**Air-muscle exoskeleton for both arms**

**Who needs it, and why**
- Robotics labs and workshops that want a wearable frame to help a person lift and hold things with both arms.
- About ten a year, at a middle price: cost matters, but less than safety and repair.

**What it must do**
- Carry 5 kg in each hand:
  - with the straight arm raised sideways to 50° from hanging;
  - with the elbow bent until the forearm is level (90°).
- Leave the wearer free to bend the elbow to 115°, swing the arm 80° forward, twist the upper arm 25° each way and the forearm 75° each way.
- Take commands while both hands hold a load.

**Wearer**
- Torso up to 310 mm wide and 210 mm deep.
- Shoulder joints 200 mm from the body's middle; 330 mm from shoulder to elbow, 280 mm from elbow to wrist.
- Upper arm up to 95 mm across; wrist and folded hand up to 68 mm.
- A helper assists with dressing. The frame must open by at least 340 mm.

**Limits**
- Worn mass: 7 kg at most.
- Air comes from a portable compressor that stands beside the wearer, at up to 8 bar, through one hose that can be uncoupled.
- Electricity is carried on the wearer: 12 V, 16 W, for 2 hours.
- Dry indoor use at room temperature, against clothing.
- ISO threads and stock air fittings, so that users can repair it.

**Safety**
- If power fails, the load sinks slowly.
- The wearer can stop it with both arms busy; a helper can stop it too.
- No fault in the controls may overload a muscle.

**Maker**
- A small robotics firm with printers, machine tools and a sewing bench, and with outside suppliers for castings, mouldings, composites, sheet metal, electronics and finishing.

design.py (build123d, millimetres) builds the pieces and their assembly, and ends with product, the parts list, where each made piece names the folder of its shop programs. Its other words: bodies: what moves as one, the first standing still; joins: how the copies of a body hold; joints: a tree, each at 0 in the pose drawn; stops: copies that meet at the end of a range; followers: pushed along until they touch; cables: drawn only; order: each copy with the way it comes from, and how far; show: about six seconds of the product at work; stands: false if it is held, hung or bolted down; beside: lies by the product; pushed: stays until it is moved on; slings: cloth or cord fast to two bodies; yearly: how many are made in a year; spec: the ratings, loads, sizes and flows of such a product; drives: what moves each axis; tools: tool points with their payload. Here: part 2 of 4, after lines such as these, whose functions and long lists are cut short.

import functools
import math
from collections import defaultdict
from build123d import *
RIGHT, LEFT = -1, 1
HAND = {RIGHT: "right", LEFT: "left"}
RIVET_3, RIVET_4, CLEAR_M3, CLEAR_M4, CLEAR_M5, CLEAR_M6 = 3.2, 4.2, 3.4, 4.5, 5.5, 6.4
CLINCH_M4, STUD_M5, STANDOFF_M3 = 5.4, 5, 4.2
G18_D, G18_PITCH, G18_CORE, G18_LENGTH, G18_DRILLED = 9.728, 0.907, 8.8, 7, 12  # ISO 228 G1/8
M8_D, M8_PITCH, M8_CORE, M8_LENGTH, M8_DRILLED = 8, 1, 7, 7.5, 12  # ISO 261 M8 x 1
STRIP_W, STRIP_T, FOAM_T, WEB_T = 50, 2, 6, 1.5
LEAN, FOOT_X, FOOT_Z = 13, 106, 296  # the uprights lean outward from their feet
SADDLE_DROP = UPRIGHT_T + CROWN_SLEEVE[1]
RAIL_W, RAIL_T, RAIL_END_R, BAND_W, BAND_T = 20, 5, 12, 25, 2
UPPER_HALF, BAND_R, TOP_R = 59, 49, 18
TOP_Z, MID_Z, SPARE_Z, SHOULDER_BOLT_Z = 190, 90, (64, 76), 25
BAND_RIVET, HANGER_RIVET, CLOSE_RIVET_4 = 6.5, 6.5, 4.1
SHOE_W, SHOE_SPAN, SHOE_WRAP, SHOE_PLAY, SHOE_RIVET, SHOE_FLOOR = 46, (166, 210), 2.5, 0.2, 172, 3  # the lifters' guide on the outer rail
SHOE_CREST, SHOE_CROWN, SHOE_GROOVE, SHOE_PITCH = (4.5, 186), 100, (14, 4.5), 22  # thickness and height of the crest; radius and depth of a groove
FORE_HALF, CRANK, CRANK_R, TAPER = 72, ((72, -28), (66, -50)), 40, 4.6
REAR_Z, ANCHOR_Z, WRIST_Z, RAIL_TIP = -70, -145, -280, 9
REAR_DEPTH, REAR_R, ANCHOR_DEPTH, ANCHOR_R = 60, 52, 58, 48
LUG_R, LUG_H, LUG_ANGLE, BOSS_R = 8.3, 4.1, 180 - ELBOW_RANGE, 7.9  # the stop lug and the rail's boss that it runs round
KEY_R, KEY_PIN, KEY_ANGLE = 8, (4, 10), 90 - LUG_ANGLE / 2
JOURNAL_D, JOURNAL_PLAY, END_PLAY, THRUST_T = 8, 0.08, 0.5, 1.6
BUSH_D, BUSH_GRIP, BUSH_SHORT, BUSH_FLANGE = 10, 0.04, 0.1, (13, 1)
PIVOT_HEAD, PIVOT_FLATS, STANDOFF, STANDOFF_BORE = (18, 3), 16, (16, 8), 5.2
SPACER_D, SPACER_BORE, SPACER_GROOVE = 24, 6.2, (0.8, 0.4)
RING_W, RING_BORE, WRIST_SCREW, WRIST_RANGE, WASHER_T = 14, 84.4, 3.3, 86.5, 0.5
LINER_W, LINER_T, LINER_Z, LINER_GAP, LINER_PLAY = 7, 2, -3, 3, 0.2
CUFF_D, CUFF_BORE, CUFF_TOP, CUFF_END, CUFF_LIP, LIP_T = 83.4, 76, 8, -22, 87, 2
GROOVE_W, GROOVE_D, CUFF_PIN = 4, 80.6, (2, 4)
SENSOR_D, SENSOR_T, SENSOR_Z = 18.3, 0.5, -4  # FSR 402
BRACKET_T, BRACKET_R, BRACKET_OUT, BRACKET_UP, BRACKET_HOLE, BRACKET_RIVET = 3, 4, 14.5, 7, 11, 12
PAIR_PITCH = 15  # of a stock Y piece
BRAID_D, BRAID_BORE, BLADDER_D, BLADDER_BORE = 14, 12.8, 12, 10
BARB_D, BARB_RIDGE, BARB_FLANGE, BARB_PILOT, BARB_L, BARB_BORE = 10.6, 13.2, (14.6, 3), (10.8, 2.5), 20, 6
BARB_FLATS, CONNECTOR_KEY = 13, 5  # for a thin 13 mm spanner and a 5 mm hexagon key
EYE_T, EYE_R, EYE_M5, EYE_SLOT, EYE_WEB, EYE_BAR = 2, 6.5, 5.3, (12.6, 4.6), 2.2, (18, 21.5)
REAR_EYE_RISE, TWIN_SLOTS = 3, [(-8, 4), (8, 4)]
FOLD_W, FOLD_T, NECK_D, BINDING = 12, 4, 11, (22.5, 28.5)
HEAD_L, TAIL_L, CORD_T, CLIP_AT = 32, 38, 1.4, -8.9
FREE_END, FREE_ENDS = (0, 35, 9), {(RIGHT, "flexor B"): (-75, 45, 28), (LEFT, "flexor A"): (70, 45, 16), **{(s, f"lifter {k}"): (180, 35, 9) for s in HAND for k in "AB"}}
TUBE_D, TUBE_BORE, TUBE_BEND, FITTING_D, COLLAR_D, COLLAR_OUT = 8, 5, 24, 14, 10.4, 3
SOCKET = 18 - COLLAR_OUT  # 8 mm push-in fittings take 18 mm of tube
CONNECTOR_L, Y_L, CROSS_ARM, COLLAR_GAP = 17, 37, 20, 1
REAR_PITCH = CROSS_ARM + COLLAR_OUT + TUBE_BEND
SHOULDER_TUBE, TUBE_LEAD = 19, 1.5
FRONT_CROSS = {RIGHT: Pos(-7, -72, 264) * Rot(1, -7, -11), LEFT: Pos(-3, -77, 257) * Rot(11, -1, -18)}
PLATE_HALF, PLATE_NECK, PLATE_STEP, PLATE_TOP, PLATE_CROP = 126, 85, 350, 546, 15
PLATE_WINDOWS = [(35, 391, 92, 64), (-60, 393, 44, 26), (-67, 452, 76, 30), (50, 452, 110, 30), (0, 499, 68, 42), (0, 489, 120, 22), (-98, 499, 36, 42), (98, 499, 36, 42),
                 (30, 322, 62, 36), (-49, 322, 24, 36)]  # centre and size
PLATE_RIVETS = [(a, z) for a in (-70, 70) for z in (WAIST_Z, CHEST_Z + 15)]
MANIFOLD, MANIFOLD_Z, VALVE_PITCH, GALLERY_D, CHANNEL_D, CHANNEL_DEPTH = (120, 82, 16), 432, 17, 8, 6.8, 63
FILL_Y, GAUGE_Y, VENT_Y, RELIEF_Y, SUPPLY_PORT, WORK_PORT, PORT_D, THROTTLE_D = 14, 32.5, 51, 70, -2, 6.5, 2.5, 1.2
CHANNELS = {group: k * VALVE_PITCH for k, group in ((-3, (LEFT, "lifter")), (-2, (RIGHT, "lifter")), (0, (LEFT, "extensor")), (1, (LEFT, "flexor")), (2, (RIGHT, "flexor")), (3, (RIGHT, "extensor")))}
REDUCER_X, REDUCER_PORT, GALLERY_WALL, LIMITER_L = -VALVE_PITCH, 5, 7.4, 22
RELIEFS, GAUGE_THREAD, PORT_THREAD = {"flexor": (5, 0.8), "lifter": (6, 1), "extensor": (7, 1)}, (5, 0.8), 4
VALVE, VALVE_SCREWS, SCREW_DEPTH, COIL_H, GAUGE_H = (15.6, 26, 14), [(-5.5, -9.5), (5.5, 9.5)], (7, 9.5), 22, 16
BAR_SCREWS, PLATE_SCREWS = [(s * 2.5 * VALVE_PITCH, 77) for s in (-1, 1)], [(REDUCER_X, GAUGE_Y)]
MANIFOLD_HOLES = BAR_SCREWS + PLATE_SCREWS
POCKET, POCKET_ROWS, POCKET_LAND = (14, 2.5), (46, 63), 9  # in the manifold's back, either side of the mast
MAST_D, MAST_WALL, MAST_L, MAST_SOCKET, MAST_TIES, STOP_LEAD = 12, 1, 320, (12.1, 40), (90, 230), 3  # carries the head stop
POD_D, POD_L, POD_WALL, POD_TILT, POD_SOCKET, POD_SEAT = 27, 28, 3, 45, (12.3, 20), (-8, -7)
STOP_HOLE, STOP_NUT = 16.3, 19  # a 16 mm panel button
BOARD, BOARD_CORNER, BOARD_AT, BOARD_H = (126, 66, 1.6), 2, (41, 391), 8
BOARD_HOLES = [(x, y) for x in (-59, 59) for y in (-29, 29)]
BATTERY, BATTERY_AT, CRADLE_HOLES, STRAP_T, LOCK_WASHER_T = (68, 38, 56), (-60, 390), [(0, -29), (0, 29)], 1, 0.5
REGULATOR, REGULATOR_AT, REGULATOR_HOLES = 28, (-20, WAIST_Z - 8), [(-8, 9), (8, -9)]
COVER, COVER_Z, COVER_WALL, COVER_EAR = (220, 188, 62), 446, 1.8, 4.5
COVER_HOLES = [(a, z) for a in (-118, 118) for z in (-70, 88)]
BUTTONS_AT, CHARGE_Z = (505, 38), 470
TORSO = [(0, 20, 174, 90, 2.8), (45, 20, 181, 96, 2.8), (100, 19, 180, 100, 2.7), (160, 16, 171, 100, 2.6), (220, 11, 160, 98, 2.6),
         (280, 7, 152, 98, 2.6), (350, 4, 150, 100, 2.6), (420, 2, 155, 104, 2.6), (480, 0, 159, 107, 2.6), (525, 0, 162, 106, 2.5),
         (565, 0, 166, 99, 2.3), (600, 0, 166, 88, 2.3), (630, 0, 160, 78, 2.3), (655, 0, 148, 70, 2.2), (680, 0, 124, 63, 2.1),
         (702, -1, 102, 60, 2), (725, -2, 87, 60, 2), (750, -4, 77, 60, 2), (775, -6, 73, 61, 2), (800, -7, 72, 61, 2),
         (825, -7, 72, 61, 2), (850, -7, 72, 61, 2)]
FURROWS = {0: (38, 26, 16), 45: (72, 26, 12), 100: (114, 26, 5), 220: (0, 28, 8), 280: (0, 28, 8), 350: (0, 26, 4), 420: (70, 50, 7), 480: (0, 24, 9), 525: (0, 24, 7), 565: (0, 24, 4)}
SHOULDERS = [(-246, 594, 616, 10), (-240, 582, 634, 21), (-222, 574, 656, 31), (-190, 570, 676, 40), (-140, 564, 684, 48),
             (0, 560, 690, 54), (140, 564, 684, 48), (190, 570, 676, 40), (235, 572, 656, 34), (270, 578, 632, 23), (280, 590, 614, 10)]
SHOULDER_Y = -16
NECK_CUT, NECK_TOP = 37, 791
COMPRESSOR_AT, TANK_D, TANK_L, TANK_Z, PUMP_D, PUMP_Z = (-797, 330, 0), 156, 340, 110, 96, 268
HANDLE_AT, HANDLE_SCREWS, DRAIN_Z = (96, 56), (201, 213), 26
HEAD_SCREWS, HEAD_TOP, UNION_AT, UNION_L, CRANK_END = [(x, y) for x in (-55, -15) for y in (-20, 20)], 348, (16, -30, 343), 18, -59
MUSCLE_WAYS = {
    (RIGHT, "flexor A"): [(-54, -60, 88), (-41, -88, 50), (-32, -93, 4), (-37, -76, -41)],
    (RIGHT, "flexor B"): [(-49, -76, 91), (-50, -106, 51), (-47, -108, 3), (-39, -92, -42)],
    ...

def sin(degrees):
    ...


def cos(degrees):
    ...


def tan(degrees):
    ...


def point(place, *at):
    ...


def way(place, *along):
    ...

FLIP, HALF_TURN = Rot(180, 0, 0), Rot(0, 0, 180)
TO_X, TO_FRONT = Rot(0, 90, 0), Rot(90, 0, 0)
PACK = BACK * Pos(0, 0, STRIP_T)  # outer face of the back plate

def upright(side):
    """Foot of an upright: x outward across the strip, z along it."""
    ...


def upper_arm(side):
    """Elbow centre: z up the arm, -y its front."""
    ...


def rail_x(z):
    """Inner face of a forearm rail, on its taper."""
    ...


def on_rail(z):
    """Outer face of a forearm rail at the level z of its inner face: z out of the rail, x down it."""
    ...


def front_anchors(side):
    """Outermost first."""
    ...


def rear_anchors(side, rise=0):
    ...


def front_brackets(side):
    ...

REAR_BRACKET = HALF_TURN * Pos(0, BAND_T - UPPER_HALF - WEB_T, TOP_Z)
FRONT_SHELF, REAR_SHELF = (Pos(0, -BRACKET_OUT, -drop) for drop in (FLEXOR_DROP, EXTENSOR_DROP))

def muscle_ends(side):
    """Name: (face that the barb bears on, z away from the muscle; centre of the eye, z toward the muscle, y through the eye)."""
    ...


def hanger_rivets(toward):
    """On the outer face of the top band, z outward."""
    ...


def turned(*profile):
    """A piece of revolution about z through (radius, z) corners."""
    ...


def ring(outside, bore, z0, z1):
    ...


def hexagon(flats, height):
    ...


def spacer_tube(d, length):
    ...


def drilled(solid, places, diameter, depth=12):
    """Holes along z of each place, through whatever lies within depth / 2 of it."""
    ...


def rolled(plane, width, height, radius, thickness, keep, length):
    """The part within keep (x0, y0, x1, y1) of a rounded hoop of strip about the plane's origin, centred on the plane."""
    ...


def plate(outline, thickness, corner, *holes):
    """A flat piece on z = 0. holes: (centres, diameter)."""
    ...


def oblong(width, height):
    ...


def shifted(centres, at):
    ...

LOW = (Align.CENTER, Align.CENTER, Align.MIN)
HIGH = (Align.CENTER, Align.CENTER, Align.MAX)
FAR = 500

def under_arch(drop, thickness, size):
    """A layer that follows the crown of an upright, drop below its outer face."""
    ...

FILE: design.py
def make_windscreen():
    with BuildPart() as foam:
        Cylinder(15.5, 39, align=LOW)
        fillet(foam.edges().group_by(Axis.Z)[-1], 13)
        fillet(foam.edges().group_by(Axis.Z)[0], 8)
        Cylinder(4.8, 22, align=LOW, mode=Mode.SUBTRACT)  # stretches over the 10 mm capsule
    return foam.part


# ---------------------------------------------------------------- arms
def rail_rivets(z):
    """On the outer face of the upper rail at +x."""
    return [Pos(UPPER_HALF + RAIL_T, 0, z + d) * TO_X for d in (-BAND_RIVET, BAND_RIVET)]


def fore_rivets(z):
    return [on_rail(z) * Pos(d, 0, 0) for d in (-BAND_RIVET, BAND_RIVET)]


def both_sides(places):
    return [turn * p for turn in (Location(), HALF_TURN) for p in places]


def make_upper_rail():
    """x is the arm's back, y runs up it. The spacer's lug runs round the boss, between the two shoulders."""
    with BuildPart() as rail:
        with BuildSketch() as flat:
            Rectangle(RAIL_W, TOP_Z + BAND_W / 2, align=(Align.CENTER, Align.MIN))
            fillet(flat.vertices().group_by(Axis.Y)[-1], 3)
            Circle(RAIL_END_R)
            Rectangle(2 * RAIL_W, RAIL_W, align=(Align.CENTER, Align.MAX), mode=Mode.SUBTRACT)
            Circle(BOSS_R)
            Circle(BUSH_D / 2, mode=Mode.SUBTRACT)
            with Locations(*[(0, z + d) for z in (TOP_Z, MID_Z) for d in (-BAND_RIVET, BAND_RIVET)]):
                Circle(RIVET_4 / 2, mode=Mode.SUBTRACT)
            with Locations(*[(0, z) for z in (*SPARE_Z, SHOE_RIVET)]):
                Circle(RIVET_3 / 2, mode=Mode.SUBTRACT)
            with Locations((0, SHOULDER_BOLT_Z)):
                Circle(CLEAR_M5 / 2, mode=Mode.SUBTRACT)
        extrude(amount=RAIL_T)
    return rail.part


def make_lifter_guide():
    """A crowned shoe that straddles the top of the outer rail. Its two grooves carry the lifters clear of the rail's end and the band's edge."""
    (low, high), (thick, crest), (r, depth) = SHOE_SPAN, SHOE_CREST, SHOE_GROOVE
    hub = Pos(thick - SHOE_CROWN, 0, crest) * TO_FRONT
    with BuildPart() as shoe:
        with Locations(hub * HALF_TURN):
            Cylinder(SHOE_CROWN + depth, SHOE_W)
        with Locations(*[hub * HALF_TURN * Pos(0, 0, y) for y in (-SHOE_PITCH / 2, SHOE_PITCH / 2)]):
            Torus(SHOE_CROWN + r, r, mode=Mode.SUBTRACT)
        fillet(shoe.edges().filter_by(GeomType.CIRCLE).filter_by(lambda e: abs(e.radius - SHOE_CROWN - depth) < 0.01), 0.9)
        with Locations((-SHOE_WRAP, 0, low)):
            Box(FAR, FAR, high - low, align=(Align.MIN, Align.CENTER, Align.MIN), mode=Mode.INTERSECT)
        Box(FAR, RAIL_W + 2 * SHOE_PLAY, FAR, align=(Align.MAX, Align.CENTER, Align.MIN), mode=Mode.SUBTRACT)
        with Locations(*[Pos(0, 0, TOP_Z + d) * TO_X for d in (-BAND_RIVET, BAND_RIVET)]):  # room for the heads of the band's rivets
            Cylinder(4, 2 * SHOE_FLOOR, mode=Mode.SUBTRACT)
        with Locations(Pos(thick + depth, 0, SHOE_RIVET) * TO_X):
            CounterBoreHole(RIVET_3 / 2 + 0.1, 3.5, thick + depth - SHOE_FLOOR)
    return shoe.part


def make_forearm_rail():
    tip = WRIST_Z - RAIL_TIP
    with BuildPart() as rail:
        with BuildSketch(Plane.XZ) as edge:
            with BuildLine():
                Polyline((FORE_HALF, RAIL_W / 2), *CRANK, (rail_x(tip), tip))
                offset(amount=RAIL_T, side=Side.LEFT, kind=Kind.INTERSECTION)
            make_face()
            for z, concave in ((CRANK[0][1], 0), (CRANK[1][1], 1)):
                corners = edge.vertices().filter_by_position(Axis.Y, z - 2, z + 2).sort_by(Axis.X)
                fillet(corners[concave], CRANK_R)
                fillet(edge.vertices().sort_by_distance(corners[1 - concave])[0], CRANK_R + RAIL_T)
        extrude(amount=RAIL_W / 2, both=True)
        fillet(rail.edges().filter_by(lambda e: abs(e.length - RAIL_T) < 0.01 and e.center().Z > 0), RAIL_W / 2 - 0.5)
        fillet(rail.edges().filter_by(lambda e: abs(e.length - RAIL_T) < 0.01 and e.center().Z < WRIST_Z), 3)
    solid = drilled(rail.part, fore_rivets(REAR_Z) + fore_rivets(ANCHOR_Z), RIVET_4)
    solid = drilled(solid, wrist_screws(), CLEAR_M3)
    solid = drilled(solid, [Pos(FORE_HALF, 0, 0) * TO_X], CLEAR_M6)
    return drilled(solid, [Pos(FORE_HALF, 0, -KEY_R) * TO_X], KEY_PIN[0])


def wrist_screws():
    return [on_rail(WRIST_Z + d) for d in (WRIST_SCREW, -WRIST_SCREW)]


def top_band(half, toward):
    """Half an octagon, whose flats seat the rails, the hanger and the brackets."""
    with BuildPart() as band:
        with BuildSketch(Plane.XY.offset(TOP_Z)):
            for inset, mode in ((0, Mode.ADD), (BAND_T, Mode.SUBTRACT)):
                with BuildSketch(mode=mode) as octagon:
                    RegularPolygon(half - inset, 8, major_radius=False, rotation=22.5)
                    fillet(octagon.vertices(), TOP_R - inset)
            with Locations((0, toward * (FAR - RAIL_W) / 2)):
                Rectangle(FAR, FAR, mode=Mode.INTERSECT)
        extrude(amount=BAND_W / 2, both=True)
    return drilled(band.part, both_sides(rail_rivets(TOP_Z)), RIVET_4, 20)


def bracket_rivets(bracket):
    return [bracket * Pos(x, -BRACKET_T, 0) * TO_FRONT for x in (-BRACKET_RIVET, BRACKET_RIVET)]


def make_top_front_band():
    band = drilled(top_band(UPPER_HALF, -1), hanger_rivets(-1), RIVET_4)
    return drilled(band, [p for b in front_brackets(LEFT) for p in bracket_rivets(b)], RIVET_3)


def make_top_rear_band():
    return drilled(top_band(UPPER_HALF - BAND_T, 1), hanger_rivets(1), RIVET_3)


def middle_band(inset, keep):
    across = 2 * (UPPER_HALF - inset)
    return drilled(rolled(Plane.XY.offset(MID_Z), across, across, BAND_R - inset, BAND_T, keep, BAND_W), both_sides(rail_rivets(MID_Z)), CLOSE_RIVET_4, 20)


def make_middle_front_band():
    return middle_band(0, (-FAR, -FAR, FAR, RAIL_W / 2))


def make_middle_rear_band():
    return middle_band(BAND_T, (-FAR, -RAIL_W / 2, FAR, FAR))


def tapered_band(z, depth, radius, toward, inset=0):
    """Each side is rolled about a line that runs along its forearm rail."""
    lap = sorted((toward * FAR, -toward * RAIL_W / 2))
    slant = Plane(on_rail(z) * Pos(0, 0, -RAIL_T - inset - FAR / 2) * Rot(0, -90, 0))
    with BuildPart() as band:
        add(rolled(slant, FAR, 2 * (depth - inset), radius - inset, BAND_T, (0, lap[0], FAR, lap[1]), 3 * BAND_W))
        with Locations((FAR / 2, 0, z)):
            Box(FAR, FAR, BAND_W, mode=Mode.INTERSECT)
        mirror(about=Plane.YZ)
    return drilled(band.part, both_sides(fore_rivets(z)), RIVET_4, 20)


def make_anchor_front_band():
    return drilled(tapered_band(ANCHOR_Z, ANCHOR_DEPTH, ANCHOR_R, -1), front_anchors(LEFT), CLEAR_M5)


def make_anchor_rear_band():
    return tapered_band(ANCHOR_Z, ANCHOR_DEPTH, ANCHOR_R, 1, BAND_T)


def make_elbow_band():
    return drilled(tapered_band(REAR_Z, REAR_DEPTH, REAR_R, 1), rear_anchors(LEFT, REAR_EYE_RISE), RIVET_3)


FLEXOR_PORTS, EXTENSOR_PORTS = (-PAIR_PITCH / 2, PAIR_PITCH / 2), (-REAR_PITCH, 0, REAR_PITCH)


def bracket(shelf, ports, leg_width):
    """The leg lies on y = 0 with its rivets at z = 0; the muscles hang from the shelf."""
    reach, edge, drop = BRACKET_OUT + 9, 2 * (max(ports) + 9), -shelf.position.Z
    with BuildPart() as angle:
        with Locations((0, -FAR / 2, FAR / 2 - drop)):
            add(rolled(Plane.YZ, FAR, FAR, BRACKET_R + BRACKET_T, BRACKET_T, (FAR / 2 - reach, -FAR, FAR, drop + BRACKET_UP - FAR / 2), max(edge, leg_width)))
        fillet(angle.edges().filter_by(Axis.Z).group_by(Axis.Y)[0], 8)
        fillet(angle.edges().filter_by(Axis.Y).group_by(Axis.Z)[-1], 4)
    solid = drilled(angle.part, [shelf * Pos(x, 0) for x in ports], BRACKET_HOLE)
    return drilled(solid, bracket_rivets(Location()), RIVET_3)


def make_flexor_bracket():
    return bracket(FRONT_SHELF, FLEXOR_PORTS, 36)


def make_extensor_bracket():
    return bracket(REAR_SHELF, EXTENSOR_PORTS, 36)


SPACER_L = FORE_HALF - UPPER_HALF - RAIL_T - BUSH_FLANGE[1] - END_PLAY / 2
SPACER_GROOVES = [SPACER_L * k / 3 for k in (1, 2)]
JOURNAL_L = THRUST_T + RAIL_T + BUSH_FLANGE[1] + END_PLAY
KEY_HOLES = [Rot(0, 0, a) * Pos(KEY_R, 0, 0) for a in (-KEY_ANGLE, KEY_ANGLE)]


def make_pivot_nut():
    """Its journal carries the upper rail; the pivot screw draws its end against the spacer, with 3 N m and thread lock."""
    r, t, j = PIVOT_HEAD[0] / 2, PIVOT_HEAD[1], (JOURNAL_D - JOURNAL_PLAY) / 2
    with BuildPart() as nut:
        add(turned((3, -t), (r - 1, -t), (r, 1 - t), (r, 0), (j, 0), (j, JOURNAL_L - 0.3), (j - 0.3, JOURNAL_L), (3, JOURNAL_L)))
        Box(2 * r, PIVOT_FLATS, 2 * JOURNAL_L, mode=Mode.INTERSECT)  # spanner flats
    return nut.part


def make_pivot_bush():
    r, flange = (BUSH_D + BUSH_GRIP) / 2, BUSH_FLANGE[0] / 2
    return turned((JOURNAL_D / 2, BUSH_SHORT), (r - 0.3, BUSH_SHORT), (r, BUSH_SHORT + 0.3), (r, RAIL_T), (flange, RAIL_T), (flange, RAIL_T + BUSH_FLANGE[1]), (JOURNAL_D / 2, RAIL_T + BUSH_FLANGE[1]))


def make_pivot_spacer():
    """It has a key hole for either side of the arm"""
    r, bore, half, floor = SPACER_D / 2, SPACER_BORE / 2, SPACER_GROOVE[0] / 2, SPACER_D / 2 - SPACER_GROOVE[1]
    rim = [p for z in SPACER_GROOVES for p in ((r, z - half), (floor, z - half), (floor, z + half), (r, z + half))]
    with BuildPart() as spacer:
        add(turned((bore, 0), (r - 0.3, 0), (r, 0.3), *rim, (r, SPACER_L), (bore, SPACER_L)))
        with BuildSketch(Plane.XZ.rotated((0, 0, -LUG_ANGLE / 2))):
            with Locations((LUG_R, SPACER_L)):
                Rectangle(r - LUG_R, LUG_H, align=Align.MIN)
        revolve(axis=Axis.Z, revolution_arc=LUG_ANGLE)
    return drilled(spacer.part, KEY_HOLES, KEY_PIN[0], 30)


def make_standoff():
    return spacer_tube(*STANDOFF)


def ring_screws():
    return both_sides([Pos(0, 0, -WRIST_Z) * p for p in wrist_screws()])


def make_wrist_ring():
    """Its cone follows the taper of the rails."""
    h, bore = RING_W / 2, RING_BORE / 2
    cone = turned((bore + 0.4, -h), (rail_x(WRIST_Z - h), -h), (rail_x(WRIST_Z + h), h), (bore + 0.4, h), (bore, h - 0.4), (bore, 0.4 - h))
    return drilled(cone, ring_screws(), 3, 24)


GROOVE_Z = WRIST_SCREW + 0.6
CUFF_STOP = Pos(0, 0, GROOVE_Z) * Rot(0, 0, -90) * Pos(CUFF_BORE / 2, 0, 0) * TO_X


LINER_SEAT = RING_BORE - 2 * (LINER_T + LINER_PLAY)
CUFF_GROOVES = [(LINER_Z, LINER_W + LINER_PLAY, LINER_SEAT), (GROOVE_Z, GROOVE_W, GROOVE_D)]


def make_wrist_liner():
    """Half of an acetal ring that lies in the cuff's groove and bears it both ways. A lower screw of the wrist ring pins it."""
    with BuildPart() as liner:
        with BuildSketch(Plane.XZ.rotated((0, 0, -90))):
            with Locations((RING_BORE / 2, 0)):
                Rectangle(LINER_T, LINER_W, align=(Align.MAX, Align.CENTER))
        revolve(axis=Axis.Z, revolution_arc=180 - LINER_GAP)
    return drilled(liner.part, [TO_X], CLEAR_M3, FAR)


def make_wrist_cuff():
    """Turns on the liner, clear of the wrist ring. A pin in its upper groove meets the two upper screws at the ends of its travel."""
    r, bore, lip = CUFF_D / 2, CUFF_BORE / 2, CUFF_LIP / 2
    grooves = [p for z, w, d in CUFF_GROOVES for p in ((r, z - w / 2), (d / 2, z - w / 2), (d / 2, z + w / 2), (r, z + w / 2))]
    cuff = turned((bore + 0.5, CUFF_END), (lip, CUFF_END), (lip, CUFF_END + LIP_T), (r, CUFF_END + LIP_T), *grooves,
                  (r, CUFF_TOP - 0.5), (r - 0.5, CUFF_TOP), (bore + 0.5, CUFF_TOP), (bore, CUFF_TOP - 0.5), (bore, CUFF_END + 0.5))
    return drilled(cuff, [CUFF_STOP], CUFF_PIN[0], 10)


def make_force_sensor():
    """The round pad lies toward +y, and its tail runs round the cuff toward +x."""
    with BuildPart() as sensor:
        with BuildSketch(Plane.XZ.offset(-10)):
            Circle(SENSOR_D / 2)
            Rectangle(34, 7, align=(Align.MIN, Align.CENTER))
        extrude(amount=-CUFF_BORE)
        add(ring(CUFF_BORE, CUFF_BORE - 2 * SENSOR_T, -SENSOR_D, SENSOR_D), mode=Mode.INTERSECT)
    return sensor.part


def make_tie_mount():
    with BuildPart() as mount:
        Box(20, 18, 1.5, align=LOW)
        with BuildSketch(Plane.XZ):
            Polygon((-6, 1), (6, 1), (3.5, 5.5), (-3.5, 5.5), align=None)
        extrude(amount=5, both=True)
        with Locations((0, 0, 1.5)):
            Box(14, 5, 2.6, align=LOW, mode=Mode.SUBTRACT)
    return mount.part


def make_cable_tie():
    with BuildPart() as tie:
        with BuildSketch(Plane.YZ):
            for grow, mode in ((1, Mode.ADD), (0, Mode.SUBTRACT)):
                half = RAIL_W / 2 + grow
                Polygon((-half, -RAIL_T - grow), (half, -RAIL_T - grow), (half, grow / 2), (3, 2.6 + grow), (-3, 2.6 + grow), (-half, grow / 2), align=None, mode=mode)
        extrude(amount=1.25, both=True)
        with Locations((0, -5, 4.5)):
            Box(4.5, 4.5, 4)
    return tie.part


def make_mast_tie():
    with BuildPart() as tie:
        with BuildSketch():
            for grow, mode in ((1, Mode.ADD), (0, Mode.SUBTRACT)):
                Circle(MAST_D / 2 + grow, mode=mode)
                with Locations((MAST_D / 2, 0)):
                    Circle(STOP_LEAD + grow, mode=mode)
        extrude(amount=1.25, both=True)
        with Locations((0, -MAST_D / 2 - 2.5)):
            Box(4.5, 4, 4.5)
    return tie.part


# ---------------------------------------------------------------- muscles
BARB_OUTSIDE = [(BARB_D / 2, -BARB_L), (BARB_RIDGE / 2, -16.5), (BARB_RIDGE / 2, -15.5), (BARB_D / 2, -13.5), (BARB_D / 2, -BARB_FLANGE[1]), (BARB_FLANGE[0] / 2, -BARB_FLANGE[1])]


def make_inlet_barb():
    """The hose clip sits behind the bead; the pilot enters the bracket, and the connector screws into it with 5 N m while a spanner holds the flats.
    That clamps the bracket with 2900 N; a lifter's slanted pull takes 2400 N of it at most."""
    core, bore, (pilot, top) = M8_CORE / 2, BARB_BORE / 2, BARB_PILOT
    with BuildPart() as barb:
        add(turned(*BARB_OUTSIDE, (BARB_FLANGE[0] / 2, 0), (pilot / 2, 0), (pilot / 2, top - 0.3), (pilot / 2 - 0.3, top), (M8_D / 2, top), (M8_D / 2, top - M8_LENGTH - 1),
                   (core, top - M8_LENGTH - 1), (core, top - M8_DRILLED), (bore, top - M8_DRILLED - (core - bore) / tan(59)), (bore, -BARB_L)))
        with BuildSketch():
            Circle(BARB_FLANGE[0])
            Rectangle(FAR, BARB_FLATS, mode=Mode.SUBTRACT)
        extrude(amount=-BARB_FLANGE[1], mode=Mode.SUBTRACT)
    return barb.part


def eye(hole, at=0, slots=((0, 0),)):
    """A flat link with a slot for each muscle, which is doubled back round its bar."""
    xs, rise = [x for x, _ in slots], slots[0][1]
    half, low, top = max(xs) + EYE_SLOT[0] / 2 + EYE_WEB, rise + EYE_BAR[0] - EYE_SLOT[1] - EYE_WEB, rise + EYE_BAR[1]
    side = [(EYE_R, at - EYE_R), (EYE_R, at + 3), (half, low), (half, top)]
    with BuildPart() as link:
        with BuildSketch() as flat:
            Polygon(*side, *[(-x, y) for x, y in side[::-1]], align=None)
            fillet(flat.vertices().filter_by(lambda v: v.Y > at), 2)
            fillet(flat.vertices().group_by(Axis.Y)[0], EYE_R - 1)
            with Locations((0, at)):
                Circle(hole / 2, mode=Mode.SUBTRACT)
            with Locations(*shifted(slots, (0, EYE_BAR[0] - EYE_SLOT[1] / 2))):
                RectangleRounded(*EYE_SLOT, 1, mode=Mode.SUBTRACT)
        extrude(amount=EYE_T)
    return link.part


def make_flexor_eye():
    return eye(EYE_M5)


def make_extensor_eye():
    return eye(RIVET_3, REAR_EYE_RISE)


def make_lifter_eye():
    return eye(EYE_M5, slots=TWIN_SLOTS)


# Radius of the bladder's bore, of the face where bladder and braid meet, and of the braid's outside, at steps along the barb
HEAD_FORM = [(-BARB_FLANGE[1], 5.3, 5.9, 6.4), (-13.5, 5.3, 5.9, 6.4), (-15.5, 6.6, 7.1, 7.5), (-16.5, 6.6, 7.1, 7.5), (-BARB_L, 5.3, 6.3, 6.9)]


def doubled_end(free_end, inset, diameter):
    """The envelope of a muscle's tail: pressed flat round the bar of its eye, both legs bound into one neck, and the free end beyond."""
    turn, lean, length = free_end
    bottom = EYE_BAR[0] - FOLD_T + inset
    with BuildPart() as end:
        with BuildSketch(Plane.XY.offset(bottom)):
            RectangleRounded(FOLD_W - 2 * inset, EYE_T + 2 * (FOLD_T - inset), 3 - inset)
        extrude(amount=BINDING[0] - inset - bottom)
        chamfer(end.edges().group_by(Axis.Z)[0], 1.5 - inset / 2)
        add(turned((0, EYE_BAR[1] - 1), (NECK_D / 2 - inset - 1, EYE_BAR[1] - 1), (NECK_D / 2 - inset, BINDING[0] - 0.9), (NECK_D / 2 - inset, BINDING[1]), (diameter / 2, TAIL_L), (0, TAIL_L)))
        with BuildSketch(Plane(Rot(0, 0, turn) * Pos(0, 2.2, BINDING[1]) * Rot(-lean, 0, 0))):
            SlotOverall(9 - 2 * inset, FOLD_T + 1 - 2 * inset)
        extrude(amount=length - inset)
        with Locations((0, 0, sum(EYE_BAR) / 2)):
            Box(2 * FOLD_W, EYE_T + 2 * inset, EYE_BAR[1] - EYE_BAR[0] + 2 * inset, mode=Mode.SUBTRACT)
    return end.part


@functools.cache
def muscle_tail(free_end, layer):
    """The fold shuts the bladder, and the loop of braid carries the pull."""
    wall = (BRAID_D - BRAID_BORE) / 2
    with BuildPart() as tail:
        add(doubled_end(free_end, 0, BRAID_D) if layer else doubled_end(free_end, wall, BLADDER_D))
        add(doubled_end(free_end, wall, BRAID_BORE) if layer else turned((0, BINDING[1] + 1), (1, BINDING[1] + 1), (BLADDER_BORE / 2, TAIL_L), (0, TAIL_L)), mode=Mode.SUBTRACT)
    return tail.part


def two_arcs(a, leave, b, enter):
    """Two tangent arcs from a to b."""
    span, bend = b - a, 2 - 2 * leave.dot(enter)
    lead = span.dot(leave + enter)
    reach = span.dot(span) / (lead + math.sqrt(lead * lead + bend * span.dot(span)))
    joint = (a + b + (leave - enter) * reach) / 2
    TangentArc(a, joint, tangent=leave)
    TangentArc(joint, b, tangent=(joint - a - leave * reach))


def muscle(side, name, layer):
    """The bladder (layer 0) or the braid (1) of a muscle as it hangs without air."""
    head, tail = muscle_ends(side)[name]
    outside, bore = ((BLADDER_D, BLADDER_BORE), (BRAID_D, BRAID_BORE))[layer]
    start, end = point(head, 0, 0, -HEAD_L), point(tail, 0, 0, TAIL_L)
    leave, enter = way(head, 0, 0, -1), way(tail, 0, 0, -1)
    drape = Edge.make_spline([start, *[point(upper_arm(side), *p) for p in MUSCLE_WAYS[side, name]], end], [leave, enter], scale=False)
    with BuildPart() as hose:
        with BuildLine():
            for k in range(6):
                two_arcs(drape @ (k / 6), drape % (k / 6), drape @ ((k + 1) / 6), drape % ((k + 1) / 6))
        with BuildSketch(Plane(start, z_dir=leave)):
            Circle(outside / 2)
            Circle(bore / 2, mode=Mode.SUBTRACT)
        sweep()
        with Locations(head):
            add(turned(*[(f[1 + layer], f[0]) for f in HEAD_FORM], (bore / 2, -HEAD_L), (outside / 2, -HEAD_L), *[(f[2 + layer], f[0]) for f in HEAD_FORM[::-1]]))
        with Locations(tail):
            add(muscle_tail(FREE_ENDS.get((side, name), FREE_END), layer))
    return hose.part


def make_hose_clip(r, band, flats):
    """A worm-drive clip; its screw lies toward -y."""
    screw = -r - flats / 2 - 0.9
    with BuildPart() as clip:
        add(ring(2 * r + 1.2, 2 * r, -band / 2, band / 2))
        with Locations((0, -r - 1.6, 0)):
            Box(flats + 3, 2.6, band - 1)
        with Locations(Pos(0, screw, 0) * TO_X):
            Cylinder(flats / 2 + 0.1, flats + 4)
            Cylinder(2, 2 * flats)
        with BuildSketch(Plane.YZ.offset(flats)):
            with Locations((screw, 0)):
                RegularPolygon(flats / 2, 6, major_radius=False)
        extrude(amount=4)
        with Locations((flats + 4, screw, 0)):
            Box(3, 1, flats + 2, mode=Mode.SUBTRACT)
    return clip.part


def make_binding():
    """Four turns of cord round both legs of the fold, stitched through their braid."""
    r, (z0, z1) = NECK_D / 2, BINDING
    turn = (z1 - z0) / 4
    ridges = [(r + out, z0 + (k + along) * turn) for k in range(4) for out, along in ((0.8, 0), (CORD_T, 0.3), (CORD_T, 0.7))]
    return turned((r, z0), *ridges, (r + 0.8, z1), (r, z1))


# ---------------------------------------------------------------- push-in fittings and tubes
def socket():
    """The room for a collar and an 8 mm tube, under a port's face at z = 0."""
    return turned((0, 0), (COLLAR_D / 2, 0), (COLLAR_D / 2, -2), (COLLAR_D / 2 + 0.6, -2), (COLLAR_D / 2 + 0.6, -3), (TUBE_D / 2, -3), (TUBE_D / 2, -SOCKET), (0, -SOCKET))


def make_collar():
    return turned((TUBE_D / 2, -3), (COLLAR_D / 2 + 0.6, -3), (COLLAR_D / 2 + 0.6, -2), (COLLAR_D / 2, -2), (COLLAR_D / 2, 1.2), (6.7, 1.2), (6.7, COLLAR_OUT), (TUBE_D / 2, COLLAR_OUT))


def make_connector(d, length):
    r = FITTING_D / 2
    with BuildPart() as body:  # male, driven by its inside hexagon
        add(turned((TUBE_BORE / 2, -length), (d / 2, -length), (d / 2, 0), (r, 0), (r, CONNECTOR_L), (TUBE_BORE / 2, CONNECTOR_L)))
        with Locations((0, 0, CONNECTOR_L)):
            add(socket(), mode=Mode.SUBTRACT)
        with BuildSketch():
            RegularPolygon(CONNECTOR_KEY / 2 + 0.05, 6, major_radius=False)
        extrude(amount=length, both=True, mode=Mode.SUBTRACT)
    return body.part


Y_PORTS = [Pos(-PAIR_PITCH / 2, 0) * FLIP, Pos(PAIR_PITCH / 2, 0) * FLIP, Pos(0, 0, Y_L)]
CROSS_PORTS = [Rot(0, a, 0) * Pos(0, 0, CROSS_ARM) for a in (-90, 90, 180, 0)]


def make_y_fitting():
    r = FITTING_D / 2
    with BuildPart() as body:
        with BuildSketch(Plane.XY.offset(Y_L / 2 - 3.5)):
            SlotOverall(PAIR_PITCH + 13, 13)
        extrude(amount=9)
        fillet(body.edges().group_by(Axis.Z)[-1], 4)
        with Locations(*Y_PORTS):
            add(turned((0, 0), (r, 0), (r, -10), (r - 0.8, -12), (r - 0.8, -Y_L / 2), (0, -Y_L / 2)))
        with Locations((0, 0, 9)):
            Box(PAIR_PITCH, 6, 16)
        with Locations(*Y_PORTS):
            add(socket(), mode=Mode.SUBTRACT)
            Cylinder(TUBE_BORE / 2 - 0.3, Y_L / 2, align=HIGH, mode=Mode.SUBTRACT)
        with Locations(Pos(0, 0, Y_L / 2) * TO_X):
            Cylinder(TUBE_BORE / 2, PAIR_PITCH + TUBE_BORE + 1, mode=Mode.SUBTRACT)
    return body.part


def make_cross_fitting():
    r = FITTING_D / 2
    with BuildPart() as body:
        with Locations(*CROSS_PORTS):
            add(turned((0, 0), (r, 0), (r, -10), (r - 1.8, -12), (r - 1.8, 5 - CROSS_ARM), (0, 5 - CROSS_ARM)))
        with Locations(TO_FRONT):
            Cylinder(7.6, 11.6)
        with Locations(*CROSS_PORTS):
            add(socket(), mode=Mode.SUBTRACT)
        with Locations(TO_X):
            Cylinder(TUBE_BORE / 2, 2 * CROSS_ARM, mode=Mode.SUBTRACT)
        Cylinder(TUBE_BORE / 2 - 0.3, 2 * CROSS_ARM, mode=Mode.SUBTRACT)
    return body.part


def make_tube_cap():
    with BuildPart() as cap:
        Cylinder(FITTING_D / 2, 17, align=HIGH)
        fillet(cap.edges().group_by(Axis.Z)[0], 4)
        add(socket(), mode=Mode.SUBTRACT)
    return cap.part


STUB = 2 * COLLAR_OUT + COLLAR_GAP  # between two ports that stand collar to collar


def make_tube_stub():
    return ring(TUBE_D, TUBE_BORE, -SOCKET, STUB + SOCKET)


def make_shoulder_tube():
    return ring(TUBE_D, TUBE_BORE, -SOCKET, STUB + SHOULDER_TUBE + SOCKET)


def bent_tube(a, b):
    """A short tube between two ports."""
    with BuildPart() as tube:
        with BuildLine():
            first, last = point(a, 0, 0, COLLAR_OUT + TUBE_LEAD), point(b, 0, 0, COLLAR_OUT + TUBE_LEAD)
            Line(point(a, 0, 0, -SOCKET), first)
            two_arcs(first, way(a, 0, 0, 1), last, way(b, 0, 0, -1))
            Line(last, point(b, 0, 0, -SOCKET))
        with BuildSketch(Plane(a * Pos(0, 0, -SOCKET))):
            Circle(TUBE_D / 2)
            Circle(TUBE_BORE / 2, mode=Mode.SUBTRACT)
        sweep()
    return tube.part


PORT = Pos(0, 0, BRACKET_T + CONNECTOR_L)  # a connector's port, from the face that the barb bears on

REAR_CROSS = REAR_BRACKET * REAR_SHELF * PORT * Pos(0, 0, STUB + CROSS_ARM)


def front_y(k):
    return front_brackets(LEFT)[k] * FRONT_SHELF * PORT * Pos(0, 0, STUB)


def make_branch_tube(side, toward):
    """From the front cross of that arm to the Y piece that lies toward +x or -x of it."""
    return bent_tube(front_y(toward < 0) * Y_PORTS[2], FRONT_CROSS[side] * CROSS_PORTS[toward > 0])


def make_rear_branch_tube():
    with BuildPart() as tube:
        with BuildLine():
            FilletPolyline((REAR_PITCH, 0, -SOCKET), (REAR_PITCH, 0, STUB + CROSS_ARM), (CROSS_ARM - SOCKET, 0, STUB + CROSS_ARM), radius=TUBE_BEND)
        with BuildSketch(Plane((REAR_PITCH, 0, -SOCKET))):
            Circle(TUBE_D / 2)
            Circle(TUBE_BORE / 2, mode=Mode.SUBTRACT)
        sweep()
    return tube.part


# ---------------------------------------------------------------- back pack
MANIFOLD_AT, CRADLE_AT = (0, MANIFOLD_Z), shifted(CRADLE_HOLES, BATTERY_AT)
BAR_NUTS = shifted(BAR_SCREWS, MANIFOLD_AT)
PLATE_NUTS = shifted(PLATE_SCREWS, MANIFOLD_AT) + CRADLE_AT + shifted(COVER_HOLES, (0, COVER_Z))
GALLERY = Pos(0, FILL_Y + SUPPLY_PORT, MANIFOLD[2] / 2)
GALLERY_ENDS = [GALLERY * Rot(0, a, 0) * Pos(0, 0, MANIFOLD[0] / 2) for a in (-90, 90)]
GALLERY_DEPTHS = [MANIFOLD[0] / 2 + s * REDUCER_X - GALLERY_WALL / 2 for s in (1, -1)]
TOP_EDGE = Pos(0, MANIFOLD[1], MANIFOLD[2] / 2) * Rot(-90, 0, 0)
OUTLETS = {channel: TOP_EDGE * Pos(a, 0) for channel, a in CHANNELS.items()}
MAST_FOOT = TOP_EDGE * Pos(REDUCER_X, 0, -MAST_SOCKET[1])
REDUCER_AT, REDUCER_PORTS = (REDUCER_X, FILL_Y), [(-REDUCER_PORT, SUPPLY_PORT), (REDUCER_PORT, SUPPLY_PORT)]
THROTTLES_AT = [(a, FILL_Y + SUPPLY_PORT) for (_, group), a in CHANNELS.items() if group == "lifter"]
PORTS_AT = [(a, y) for a in CHANNELS.values() for y in (FILL_Y + SUPPLY_PORT, FILL_Y + WORK_PORT, VENT_Y + WORK_PORT) if (a, y) not in THROTTLES_AT] + shifted(REDUCER_PORTS, REDUCER_AT)
VALVES_AT = {"Fill valve": [(a, FILL_Y) for a in CHANNELS.values()], "Vent valve": [(a, VENT_Y) for a in CHANNELS.values()], "Elbow regulator": [REDUCER_AT]}
SCREWS_AT = [screw for centres in VALVES_AT.values() for at in centres for screw in shifted(VALVE_SCREWS, at)]
TAPPED_PORTS = ([(f"{group.capitalize()} relief valve", Pos(a, RELIEF_Y, MANIFOLD[2]), RELIEFS[group]) for (_, group), a in CHANNELS.items()]
                + [("Pressure sensor", Pos(a, GAUGE_Y, MANIFOLD[2]), GAUGE_THREAD) for a in CHANNELS.values()])
POCKETS = [((s * (MANIFOLD[0] / 2 + POCKET[0]), y), (REDUCER_X + s * (POCKET_LAND + POCKET[0] / 2), y)) for s in (-1, 1) for y in POCKET_ROWS]


def make_back_plate():
    half = [(PLATE_NECK, FOOT_Z), (PLATE_NECK, PLATE_STEP), (PLATE_HALF - PLATE_CROP, PLATE_STEP), (PLATE_HALF, PLATE_STEP + PLATE_CROP + 3), (PLATE_HALF, PLATE_TOP)]
    with BuildPart() as back:
        add(plate(half + [(-a, z) for a, z in half[::-1]], STRIP_T, 6, (PLATE_RIVETS, RIVET_4), (PLATE_NUTS, CLINCH_M4),
                  (BAR_NUTS + shifted(REGULATOR_HOLES, REGULATOR_AT), CLEAR_M4), (shifted(BOARD_HOLES, BOARD_AT), STANDOFF_M3)))
        with BuildSketch():
            for a, z, width, height in PLATE_WINDOWS:
                with Locations((a, z)):
                    RectangleRounded(width, height, 6)
        extrude(amount=STRIP_T, mode=Mode.SUBTRACT)
    return back.part


def make_manifold():
    """One gallery feeds the lifters' fill valves and the elbows' regulator, the other leads from that regulator to the elbows' fill valves.
    Each channel runs from its fill valve past its pressure sensor, its vent valve and its relief valve to its outlet."""
    length, height, thick = MANIFOLD
    with BuildPart() as block:
        Box(length, height, thick, align=(Align.CENTER, Align.MIN, Align.MIN))
        for end, depth in zip(GALLERY_ENDS, GALLERY_DEPTHS):
            with Locations(end):
                Cylinder(GALLERY_D / 2, depth, align=HIGH, mode=Mode.SUBTRACT)
        with Locations(*GALLERY_ENDS, *OUTLETS.values()):
            Cylinder(G18_D / 2, G18_LENGTH + 0.5, align=HIGH, mode=Mode.SUBTRACT)
            Cylinder(G18_CORE / 2, G18_DRILLED, align=HIGH, mode=Mode.SUBTRACT)
        with Locations(*OUTLETS.values()):
            Cylinder(CHANNEL_D / 2, CHANNEL_DEPTH, align=HIGH, mode=Mode.SUBTRACT)
        with Locations(MAST_FOOT):
            Cylinder(MAST_SOCKET[0] / 2, MAST_SOCKET[1], align=LOW, mode=Mode.SUBTRACT)
        for centres, d in ((PORTS_AT, PORT_D), (THROTTLES_AT, THROTTLE_D)):
            with Locations(*[(a, y, thick) for a, y in centres]):
                Hole(d / 2, thick / 2)
        with Locations(*[(x, y, thick) for x, y in SCREWS_AT]):
            Hole(1.5, SCREW_DEPTH[0])
            Hole(1.25, SCREW_DEPTH[1])
        for _, seat, (d, pitch) in TAPPED_PORTS:
            with Locations(seat):
                Hole(d / 2, PORT_THREAD + 1.5)
                Hole((d - pitch) / 2, thick / 2)
        with Locations(*MANIFOLD_HOLES):
            Hole(CLEAR_M4 / 2)
        with BuildSketch():
            for (x0, y), (x1, _) in POCKETS:
                with Locations(((x0 + x1) / 2, y)):
                    SlotCenterToCenter(abs(x1 - x0), POCKET[0])
        extrude(amount=POCKET[1], mode=Mode.SUBTRACT)
    return block.part


def valve(ports):
    with BuildPart() as body:
        Box(*VALVE, align=LOW)
        with Locations((0, 0, VALVE[2])):
            Box(VALVE[0], 12, COIL_H, align=LOW)
        fillet(body.edges().filter_by(Axis.Z), 1.5)
        with Locations(*VALVE_SCREWS):
            Hole(CLEAR_M3 / 2 - 0.1)
        with Locations(*[(0, y) for y in ports]):
            Cylinder(PORT_D / 2, 5, align=LOW, mode=Mode.SUBTRACT)
        if len(ports) == 1:
            with Locations((0, 0, VALVE[2] + COIL_H)):
                Hole(2.5, 5)
    return body.part


def make_fill_valve():
    return valve([SUPPLY_PORT, WORK_PORT])


def make_vent_valve():
    return valve([WORK_PORT])


def make_silencer():
    return turned((0, -4), (2.5, -4), (2.5, 0), (4.5, 0), (4.5, 2.5), (3.5, 2.5), (3, 6), (0, 6))


def make_elbow_regulator():
    """It has a valve's footprint. Its spring is set and sealed under the bonnet."""
    with BuildPart() as body:
        add(plate(oblong(*VALVE[:2]), VALVE[2], 1.5, (VALVE_SCREWS, CLEAR_M3 - 0.2)))
        with Locations((0, 0, VALVE[2])):
            add(turned((0, 0), (7.5, 0), (7.5, 4), (6, 6), (6, COIL_H - 1), (5, COIL_H), (0, COIL_H)))
        with Locations(*REDUCER_PORTS):
            Cylinder(PORT_D / 2, 5, align=LOW, mode=Mode.SUBTRACT)
    return body.part


def make_channel_relief(group):
    """Its 3 mm seat passes more than the 1.6 mm fill valve can feed."""
    r = RELIEFS[group][0] / 2
    with BuildPart() as body:
        add(hexagon(2 * r + 3, 14))
        add(turned((0, -PORT_THREAD), (r, -PORT_THREAD), (r, 17), (0, 17)))
        Cylinder(1.5, 2 * PORT_THREAD, mode=Mode.SUBTRACT)
    return body.part


def make_pressure_sensor():
    r = GAUGE_THREAD[0] / 2
    with BuildPart() as body:
        add(hexagon(8, GAUGE_H - 3))
        add(turned((0, -PORT_THREAD), (r, -PORT_THREAD), (r, GAUGE_H), (0, GAUGE_H)))
        Cylinder(1, 2 * PORT_THREAD, mode=Mode.SUBTRACT)
    return body.part


def in_line(*outside):
    """A part with a G1/8 male thread under z = 0 and a passage through it."""
    return turned((2.5, -G18_LENGTH), (G18_D / 2, -G18_LENGTH), (G18_D / 2, 0), *outside)


def make_gallery_plug():
    with BuildPart() as plug:
        add(turned((0, -G18_LENGTH), (G18_D / 2, -G18_LENGTH), (G18_D / 2, 0), (7, 0), (7, 3), (0, 3)))
        with Locations((0, 0, -2)):
            add(hexagon(CONNECTOR_KEY, 5), mode=Mode.SUBTRACT)
    return plug.part


def make_lifter_outlet():
    """Its ferrule is crimped on the tube, so that no elbow tube can be plugged into a lifter channel."""
    stem, tube = TUBE_BORE / 2, TUBE_D / 2
    with BuildPart() as barb:
        add(hexagon(11, 4))
        add(turned((0, -G18_LENGTH), (G18_D / 2, -G18_LENGTH), (G18_D / 2, 0), (stem, 0), (stem, CONNECTOR_L - 2), (0, CONNECTOR_L - 2)))
        add(ring(2 * tube + 1, 2 * tube, 0, CONNECTOR_L))
        Hole(stem - 0.6)
    return barb.part


def make_lifter_regulator():
    with BuildPart() as body:
        add(in_line((9, 0), (9, LIMITER_L), (G18_D / 2, LIMITER_L), (G18_D / 2, LIMITER_L - 8), (2.5, LIMITER_L - 8)))
        with Locations((0, 0, -G18_LENGTH)):
            add(hexagon(16, G18_LENGTH + LIMITER_L), mode=Mode.INTERSECT)
    return body.part


def make_dump_valve():
    return in_line((7, 0), (7, 5), (11, 5), (11, 25), (7, 25), (7, 36), (G18_D / 2, 36), (G18_D / 2, 28), (2.5, 28))


def make_quick_coupling():
    """The self-sealing half is on the supply hose, so the tank is shut off when the wearer uncouples."""
    return in_line((8, 0), (8, 8), (9.5, 8), (9.5, 24), (7, 24), (7, 38), (TUBE_D / 2, 38), (TUBE_D / 2, 20), (2.5, 20))


REGULATOR_PORTS = [Pos(0, 0, REGULATOR / 2) * Rot(0, a, 0) * Pos(0, 0, REGULATOR / 2) for a in (-90, 90)]


def make_filter_regulator():
    half = REGULATOR / 2
    with BuildPart() as unit:
        Box(REGULATOR, REGULATOR, REGULATOR, align=LOW)
        with Locations(Pos(0, 0, half) * Rot(-90, 0, 0)):
            add(turned((0, -half - 44), (3, -half - 44), (3, -half - 38), (11, -half - 33), (12, -half), (9, half), (9, half + 5), (11, half + 5), (10, half + 21), (0, half + 21)))
        with Locations((0, 0, REGULATOR)):  # gauge
            add(turned((0, 0), (4, 0), (4, 4), (7.5, 5), (7.5, 13), (0, 13)))
        with Locations(*REGULATOR_PORTS):
            Cylinder(G18_D / 2, G18_LENGTH + 1, align=HIGH, mode=Mode.SUBTRACT)
            Cylinder(2.5, half, align=HIGH, mode=Mode.SUBTRACT)
        with Locations(*REGULATOR_HOLES):
            Hole(CLEAR_M4 / 2)
    return unit.part


def make_battery():
    with BuildPart() as pack:
        Box(*BATTERY, align=LOW)
        fillet(pack.edges(), 4)
    return pack.part


def make_battery_strap():
    """A hat over the battery, with a tab down each of its ends."""
    (length, width, h), t, r, foot = BATTERY, STRAP_T, 1.5, CRADLE_HOLES[1][1] + 6
    w = width / 2
    with BuildPart() as strap:
        with BuildSketch(Plane.YZ) as edge:
            half = [(foot, 0), (foot, t), (w + t, t), (w + t, h + t)]
            inner = [(w, h), (w, 0)]
            Polygon(*half, *[(-y, z) for y, z in half[::-1]], *[(-y, z) for y, z in inner[::-1]], *inner, align=None)
            for y, z, radius in ((w + t, t, r), (w, 0, r + t), (w, h, r), (w + t, h + t, r + t)):
                fillet([v for v in edge.vertices() if abs(abs(v.X) - y) + abs(v.Y - z) < 0.01], radius)
        extrude(amount=15, both=True)
        fillet(strap.edges().filter_by(Axis.Z).filter_by(lambda e: abs(e.center().Y) > foot - 1), 3)
        add(rolled(Plane.XZ, length + 2 * t + 0.6, 2 * (h + t), r + t, t, (-FAR, h - 9, FAR, FAR), 20))
    return drilled(strap.part, [Pos(at) for at in CRADLE_HOLES], CLEAR_M4)


def make_controller_board():
    return plate(oblong(*BOARD[:2]), BOARD[2], BOARD_CORNER, (BOARD_HOLES, 3.2))


STOP_SEAT = Pos(COVER[0] / 2, BUTTONS_AT[0] - COVER_Z, BUTTONS_AT[1]) * TO_X
SWITCH_SEAT = Pos(-COVER[0] / 2, BUTTONS_AT[0] - COVER_Z, BUTTONS_AT[1]) * Rot(0, -90, 0)
CHARGE_SEAT = Pos(0, CHARGE_Z - BUTTONS_AT[0], 0) * SWITCH_SEAT


def make_pack_cover():
    w, h, d = COVER
    with BuildPart() as cover:
        with BuildSketch():
            RectangleRounded(w, h, 8)
        extrude(amount=d)
        chamfer(cover.edges().group_by(Axis.Z)[-1], 1)
        for a, z in COVER_HOLES:  # ears, each between two gussets
            s = math.copysign(1, a)
            with Locations((a - s * 2, z)):
                Box(18, 14, COVER_EAR, align=LOW)
            for y in (z - 7, z + 5.2):
                with BuildSketch(Plane.XZ.offset(-y)):
                    Polygon((a - s * 11, COVER_EAR), (a + s * 7, COVER_EAR), (a - s * 11, COVER_EAR + 20), align=None)
                extrude(amount=1.8, dir=(0, 1, 0))
        with BuildSketch():
            RectangleRounded(w - 2 * COVER_WALL, h - 2 * COVER_WALL, 8 - COVER_WALL)
        extrude(amount=d - COVER_WALL, mode=Mode.SUBTRACT)
        with Locations(*COVER_HOLES):
            Hole(CLEAR_M4 / 2)
        with Locations((0, h / 2)):  # the six tubes, the mast and the leads leave at the top
            Box(140, 10, 18, align=LOW, mode=Mode.SUBTRACT)
        with Locations((2 - w / 2, 2 - h / 2)):  # the feed tube enters at a bottom corner
            Box(34, 20, 19, align=LOW, mode=Mode.SUBTRACT)
        with Locations((0, 26, d)):  # exhaust and cooling slots
            with GridLocations(VALVE_PITCH / 2, 1, 11, 1):
                Box(3, 40, 10, mode=Mode.SUBTRACT)
        for seat, diameter in ((STOP_SEAT, STOP_HOLE), (SWITCH_SEAT, 12.3), (CHARGE_SEAT, 8.3)):
            with Locations(seat):
                Cylinder(diameter / 2, 10, mode=Mode.SUBTRACT)
    return cover.part


MAST = PACK * Pos(MANIFOLD_AT) * MAST_FOOT
MAST_IN_POD = Pos(REDUCER_X, *POD_SEAT) * Rot(POD_TILT, 0, 0)
HEAD_STOP = MAST * Pos(0, 0, MAST_L) * MAST_IN_POD.inverse()
POD_NUT = Pos(0, 0, -POD_WALL) * FLIP * Rot(0, 0, 30)


def make_stop_mast():
    return ring(MAST_D, MAST_D - 2 * MAST_WALL, 0, MAST_L)


def make_stop_pod():
    """Holds a stop button behind the wearer's head. Tipping the head back presses it, whatever the arms and hands are doing."""
    with BuildPart() as pod:
        Cylinder(POD_D / 2, POD_L, align=HIGH)
        with Locations(MAST_IN_POD):
            Cylinder(MAST_D / 2 + POD_WALL, 2 * POD_SOCKET[1])
            Cylinder(POD_SOCKET[0] / 2, POD_SOCKET[1] + POD_L, align=HIGH, mode=Mode.SUBTRACT)
        split(bisect_by=Plane.XY, keep=Keep.BOTTOM)
        Hole(STOP_HOLE / 2)
        with Locations(POD_NUT):  # keeps the nut from turning
            add(hexagon(STOP_NUT + 0.4, POD_L), mode=Mode.SUBTRACT)
    return pod.part


def make_stop_button():
    return turned((0, -28), (7, -28), (7, -12), (8, -12), (8, 0), (10, 0), (10, 4), (6, 4), (6, 10), (12, 10), (12, 14), (9, 18), (3, 19), (0, 19))


def make_power_switch():
    return turned((0, -20), (5, -20), (5, -10), (6, -10), (6, 0), (8, 0), (8, 2), (5, 2), (5, 5), (0, 5))


def make_charge_socket():
    return turned((0, -13), (3.25, -13), (3.25, -8), (4, -8), (4, 0), (5, 0), (5, 2), (2.8, 2), (2.8, -8), (0, -8))


def panel_nut(thread, flats):
    with BuildPart() as nut:
        with BuildSketch():
            RegularPolygon(flats / 2, 6, major_radius=False)
            Circle(thread / 2, mode=Mode.SUBTRACT)
        extrude(amount=3)
    return nut.part


def make_stop_button_nut():
    return panel_nut(16, STOP_NUT)


def make_power_switch_nut():
    return panel_nut(12, 14)


def make_charge_socket_nut():
    return panel_nut(8, 11)


# ---------------------------------------------------------------- mannequin and compressor
def oval(plane, a, b, fullness, furrow=(0, 1, 0)):
    (across, width, depth), spots = furrow, []
    for k in range(48):
        c, s = cos(k * 7.5), sin(k * 7.5)
        r = (abs(c) ** fullness + abs(s) ** fullness) ** (-1 / fullness)
        sunk = depth * math.exp(-((abs(a * r * c) - across) / width) ** 2) * (s < -0.2)
        spots.append(plane.from_local_coords((a * r * c, b * r * s + sunk)))
    return Wire([Edge.make_spline(spots, periodic=True, parameters=list(range(len(spots) + 1)))])


def make_mannequin():
    seat = SADDLE_DROP + STRIP_T + FOAM_T
    with BuildPart() as body:
        add(Solid.make_loft([oval(Plane((x, 0, z)), a, b, n, FURROWS.get(z, (0, 1, 0))) for z, x, a, b, n in TORSO]))
        add(Solid.make_loft([oval(Plane((x, SHOULDER_Y, (z0 + z1) / 2), x_dir=(0, 1, 0), z_dir=(1, 0, 0)), b, (z1 - z0) / 2, 2.3) for x, z0, z1, b in SHOULDERS]))
        with Locations(Pos(0, 0, NECK_TOP) * Rot(NECK_CUT, 0, 0)):
            Box(200, 200, 120, align=LOW, mode=Mode.SUBTRACT)
        with Locations(*[upright(side) for side in HAND]):
            add(under_arch(seat - 30, 30, (150, 200)), mode=Mode.SUBTRACT)
    return body.part


def make_air_tank():
    r = TANK_D / 2
    with BuildPart() as tank:
        with Locations(Pos(0, 0, TANK_Z) * TO_X):
            Cylinder(r, TANK_L)
        fillet(tank.edges().filter_by(GeomType.CIRCLE), 58)
        with Locations(*[Pos(x, 0, TANK_Z) * TO_X for x in (-105, 105)]):  # weld seams
            Cylinder(r + 1.2, 5)
        with Locations((-72, 0), (78, 0)):
            Box(36, 130, 16, align=LOW)
            Box(30, 110, TANK_Z - 30, align=LOW)
        with Locations((0, 0, TANK_Z + r - 14)):
            Box(170, 84, PUMP_Z - PUMP_D / 2 - TANK_Z - r + 14, align=LOW)
        with Locations((-112, -14, TANK_Z + 40)):  # boss of the check valve
            Cylinder(13, r - 40 + 2, align=LOW)
        with Locations((128, -12, TANK_Z + 40)):  # pressure switch and gauge
            Cylinder(15, 80, align=LOW)
        with Locations(Pos(134, 0, PUMP_Z + 2) * TO_X):
            Cylinder(PUMP_D / 2 + 2, 62)
        fillet(tank.edges().filter_by(GeomType.CIRCLE).filter_by(lambda e: e.center().Z > PUMP_Z - 40 and abs(e.radius - PUMP_D / 2 - 2) < 0.1 and e.center().X > 160), 14)
        with Locations(Pos(165, 0, PUMP_Z + 2) * TO_X), PolarLocations(22, 5, -60, 150):  # vents of the motor's cap
            Box(14, 3, 6, mode=Mode.SUBTRACT)
        with Locations((0, 0, DRAIN_Z)):
            Cylinder(8, 12, align=LOW)
        x, y = HANDLE_AT
        with Locations((x, -y, TANK_Z + 40), (x, y, TANK_Z + 40)):  # lugs of the handle
            Box(14, 10, 72, align=LOW)
        with BuildLine() as handle:
            FilletPolyline((x, -y, TANK_Z + 50), (x, -y, 362), (x, y, 362), (x, y, TANK_Z + 50), radius=18)
        with BuildSketch(Plane(handle.line @ 0, z_dir=(0, 0, 1))):
            Circle(4.5)
        sweep()
    return tank.part


def make_air_pump():
    r, base = PUMP_D / 2, PUMP_Z - PUMP_D / 2
    with BuildPart() as pump:
        with Locations(Pos(44, 0, PUMP_Z) * TO_X):
            Cylinder(r - 1, 118)
        with Locations((-36, 0, base)):
            Box(46, 76, 78, align=LOW)
        with Locations((-36, 0, base + 40)):
            with Locations(*[(0, 0, z) for z in (-27, -13, 1, 15)]):
                Box(44, 88, 4)
        with Locations((-34, 0, base + 78)):
            Box(80, 52, 44, align=LOW)
            with GridLocations(9, 1, 9, 1):
                Box(4, 74, 38, align=LOW)
        with Locations((-10, 0, base + 118)):
            Box(112, 60, 10, align=LOW)
            with GridLocations(10, 1, 11, 1):
                Box(4, 56, 18, align=LOW)
        with Locations(*[(x, y, HEAD_TOP) for x, y in HEAD_SCREWS]):
            Cylinder(6, 12, align=LOW, mode=Mode.SUBTRACT)
        with Locations(Pos(-9, 0, PUMP_Z) * TO_X):  # flange between crankcase and motor
            Cylinder(r + 1.5, 10)
        split(bisect_by=Plane.XY.offset(base))
    return pump.part


def make_crankcase_cover():
    with BuildPart() as cover:
        with BuildSketch(Plane.XZ):
            Polygon((0, 0), (0, 68), (-24, 68), (-24, 26), (-36, 22), (-36, 0), align=None)
        extrude(amount=34, both=True)
        chamfer(cover.edges().filter_by(Axis.Y).group_by(Axis.X)[0], 2)
    return cover.part


def make_hose_union():
    with BuildPart() as union:
        Cylinder(6.5, UNION_L, align=LOW)
        with Locations((0, 0, 8)):
            add(hexagon(15, 7))
    return union.part


def make_handle_screw():
    return turned((0, 0), (4.5, 0), (4.5, 1.5), (3, 3), (1.5, 3), (0, 1.5))


def make_drain_cock():
    with BuildPart() as cock:
        Cylinder(4, 10, align=HIGH)
        with Locations((0, 0, -10)):
            Box(22, 4, 6, align=HIGH)
    return cock.part


def make_intake_filter():
    with BuildPart() as housing:
        add(turned((0, 0), (8, 0), (8, 16), (25, 16), (25, 14), (30, 14), (33, 18), (33, 44), (28, 50), (0, 50)))
        with Locations((0, 0, 16)), PolarLocations(17, 6):  # air holes
            Cylinder(3.5, 8, mode=Mode.SUBTRACT)
        with Locations((0, 0, 31)), PolarLocations(33, 18):  # grip ribs
            Box(2, 3, 22)
    return housing.part


def make_compressor_plug():
    return turned((0, 20), (3, 20), (3, 0), (11, 0), (12, 30), (10, 34), (10, 62), (3, 68), (0, 68))


def make_check_valve():
    with BuildPart() as valve_body:
        add(turned((0, 0), (13, 0), (13, 22), (8, 22), (8, 32), (11, 32), (11, 66), (8, 66), (8, 72), (11, 72), (11, 84), (0, 84)))
        for z, flats, height in ((2, 27, 18), (36, 23, 28), (74, 23, 8)):
            with Locations((0, 0, z)):
                add(hexagon(flats, height))
        with Locations(Pos(-28, 0, 50) * TO_X):
            Cylinder(6, 44)
    return valve_body.part


# ---------------------------------------------------------------- standard parts
def headed(d, length, head_d, head_h, dome, key):
    """A screw that bears on z = 0, with a hexagon socket."""
    with BuildPart() as screw:
        with BuildSketch(Plane.XZ):
            with BuildLine():
                Polyline((0, head_h), (0, -length), (d * 0.4, -length), (d / 2, d * 0.1 - length), (d / 2, 0), (head_d / 2, 0), (head_d / 2, head_h * (1 - dome)))
                edge = head_d / 2 - head_h * dome
                RadiusArc((head_d / 2, head_h * (1 - dome)), (edge, head_h), -head_h * dome * 1.6)
                Line((edge, head_h), (0, head_h))
            make_face()
        revolve(axis=Axis.Z)
        with BuildSketch(Plane.XY.offset(head_h)):
            RegularPolygon(key / 2, 6, major_radius=False)
        extrude(amount=-head_h * 0.55, mode=Mode.SUBTRACT)
    return screw.part


def make_cap_screw(d, length):  # ISO 4762
    return headed(d, length, {3: 5.5, 4: 7, 6: 10}[d], d, 0.1, {3: 2.5, 4: 3, 6: 5}[d])


def make_button_screw(d, length):  # ISO 7380
    return headed(d, length, 1.9 * d, 0.55 * d, 0.85, {3: 2, 4: 2.5, 5: 3}[d])
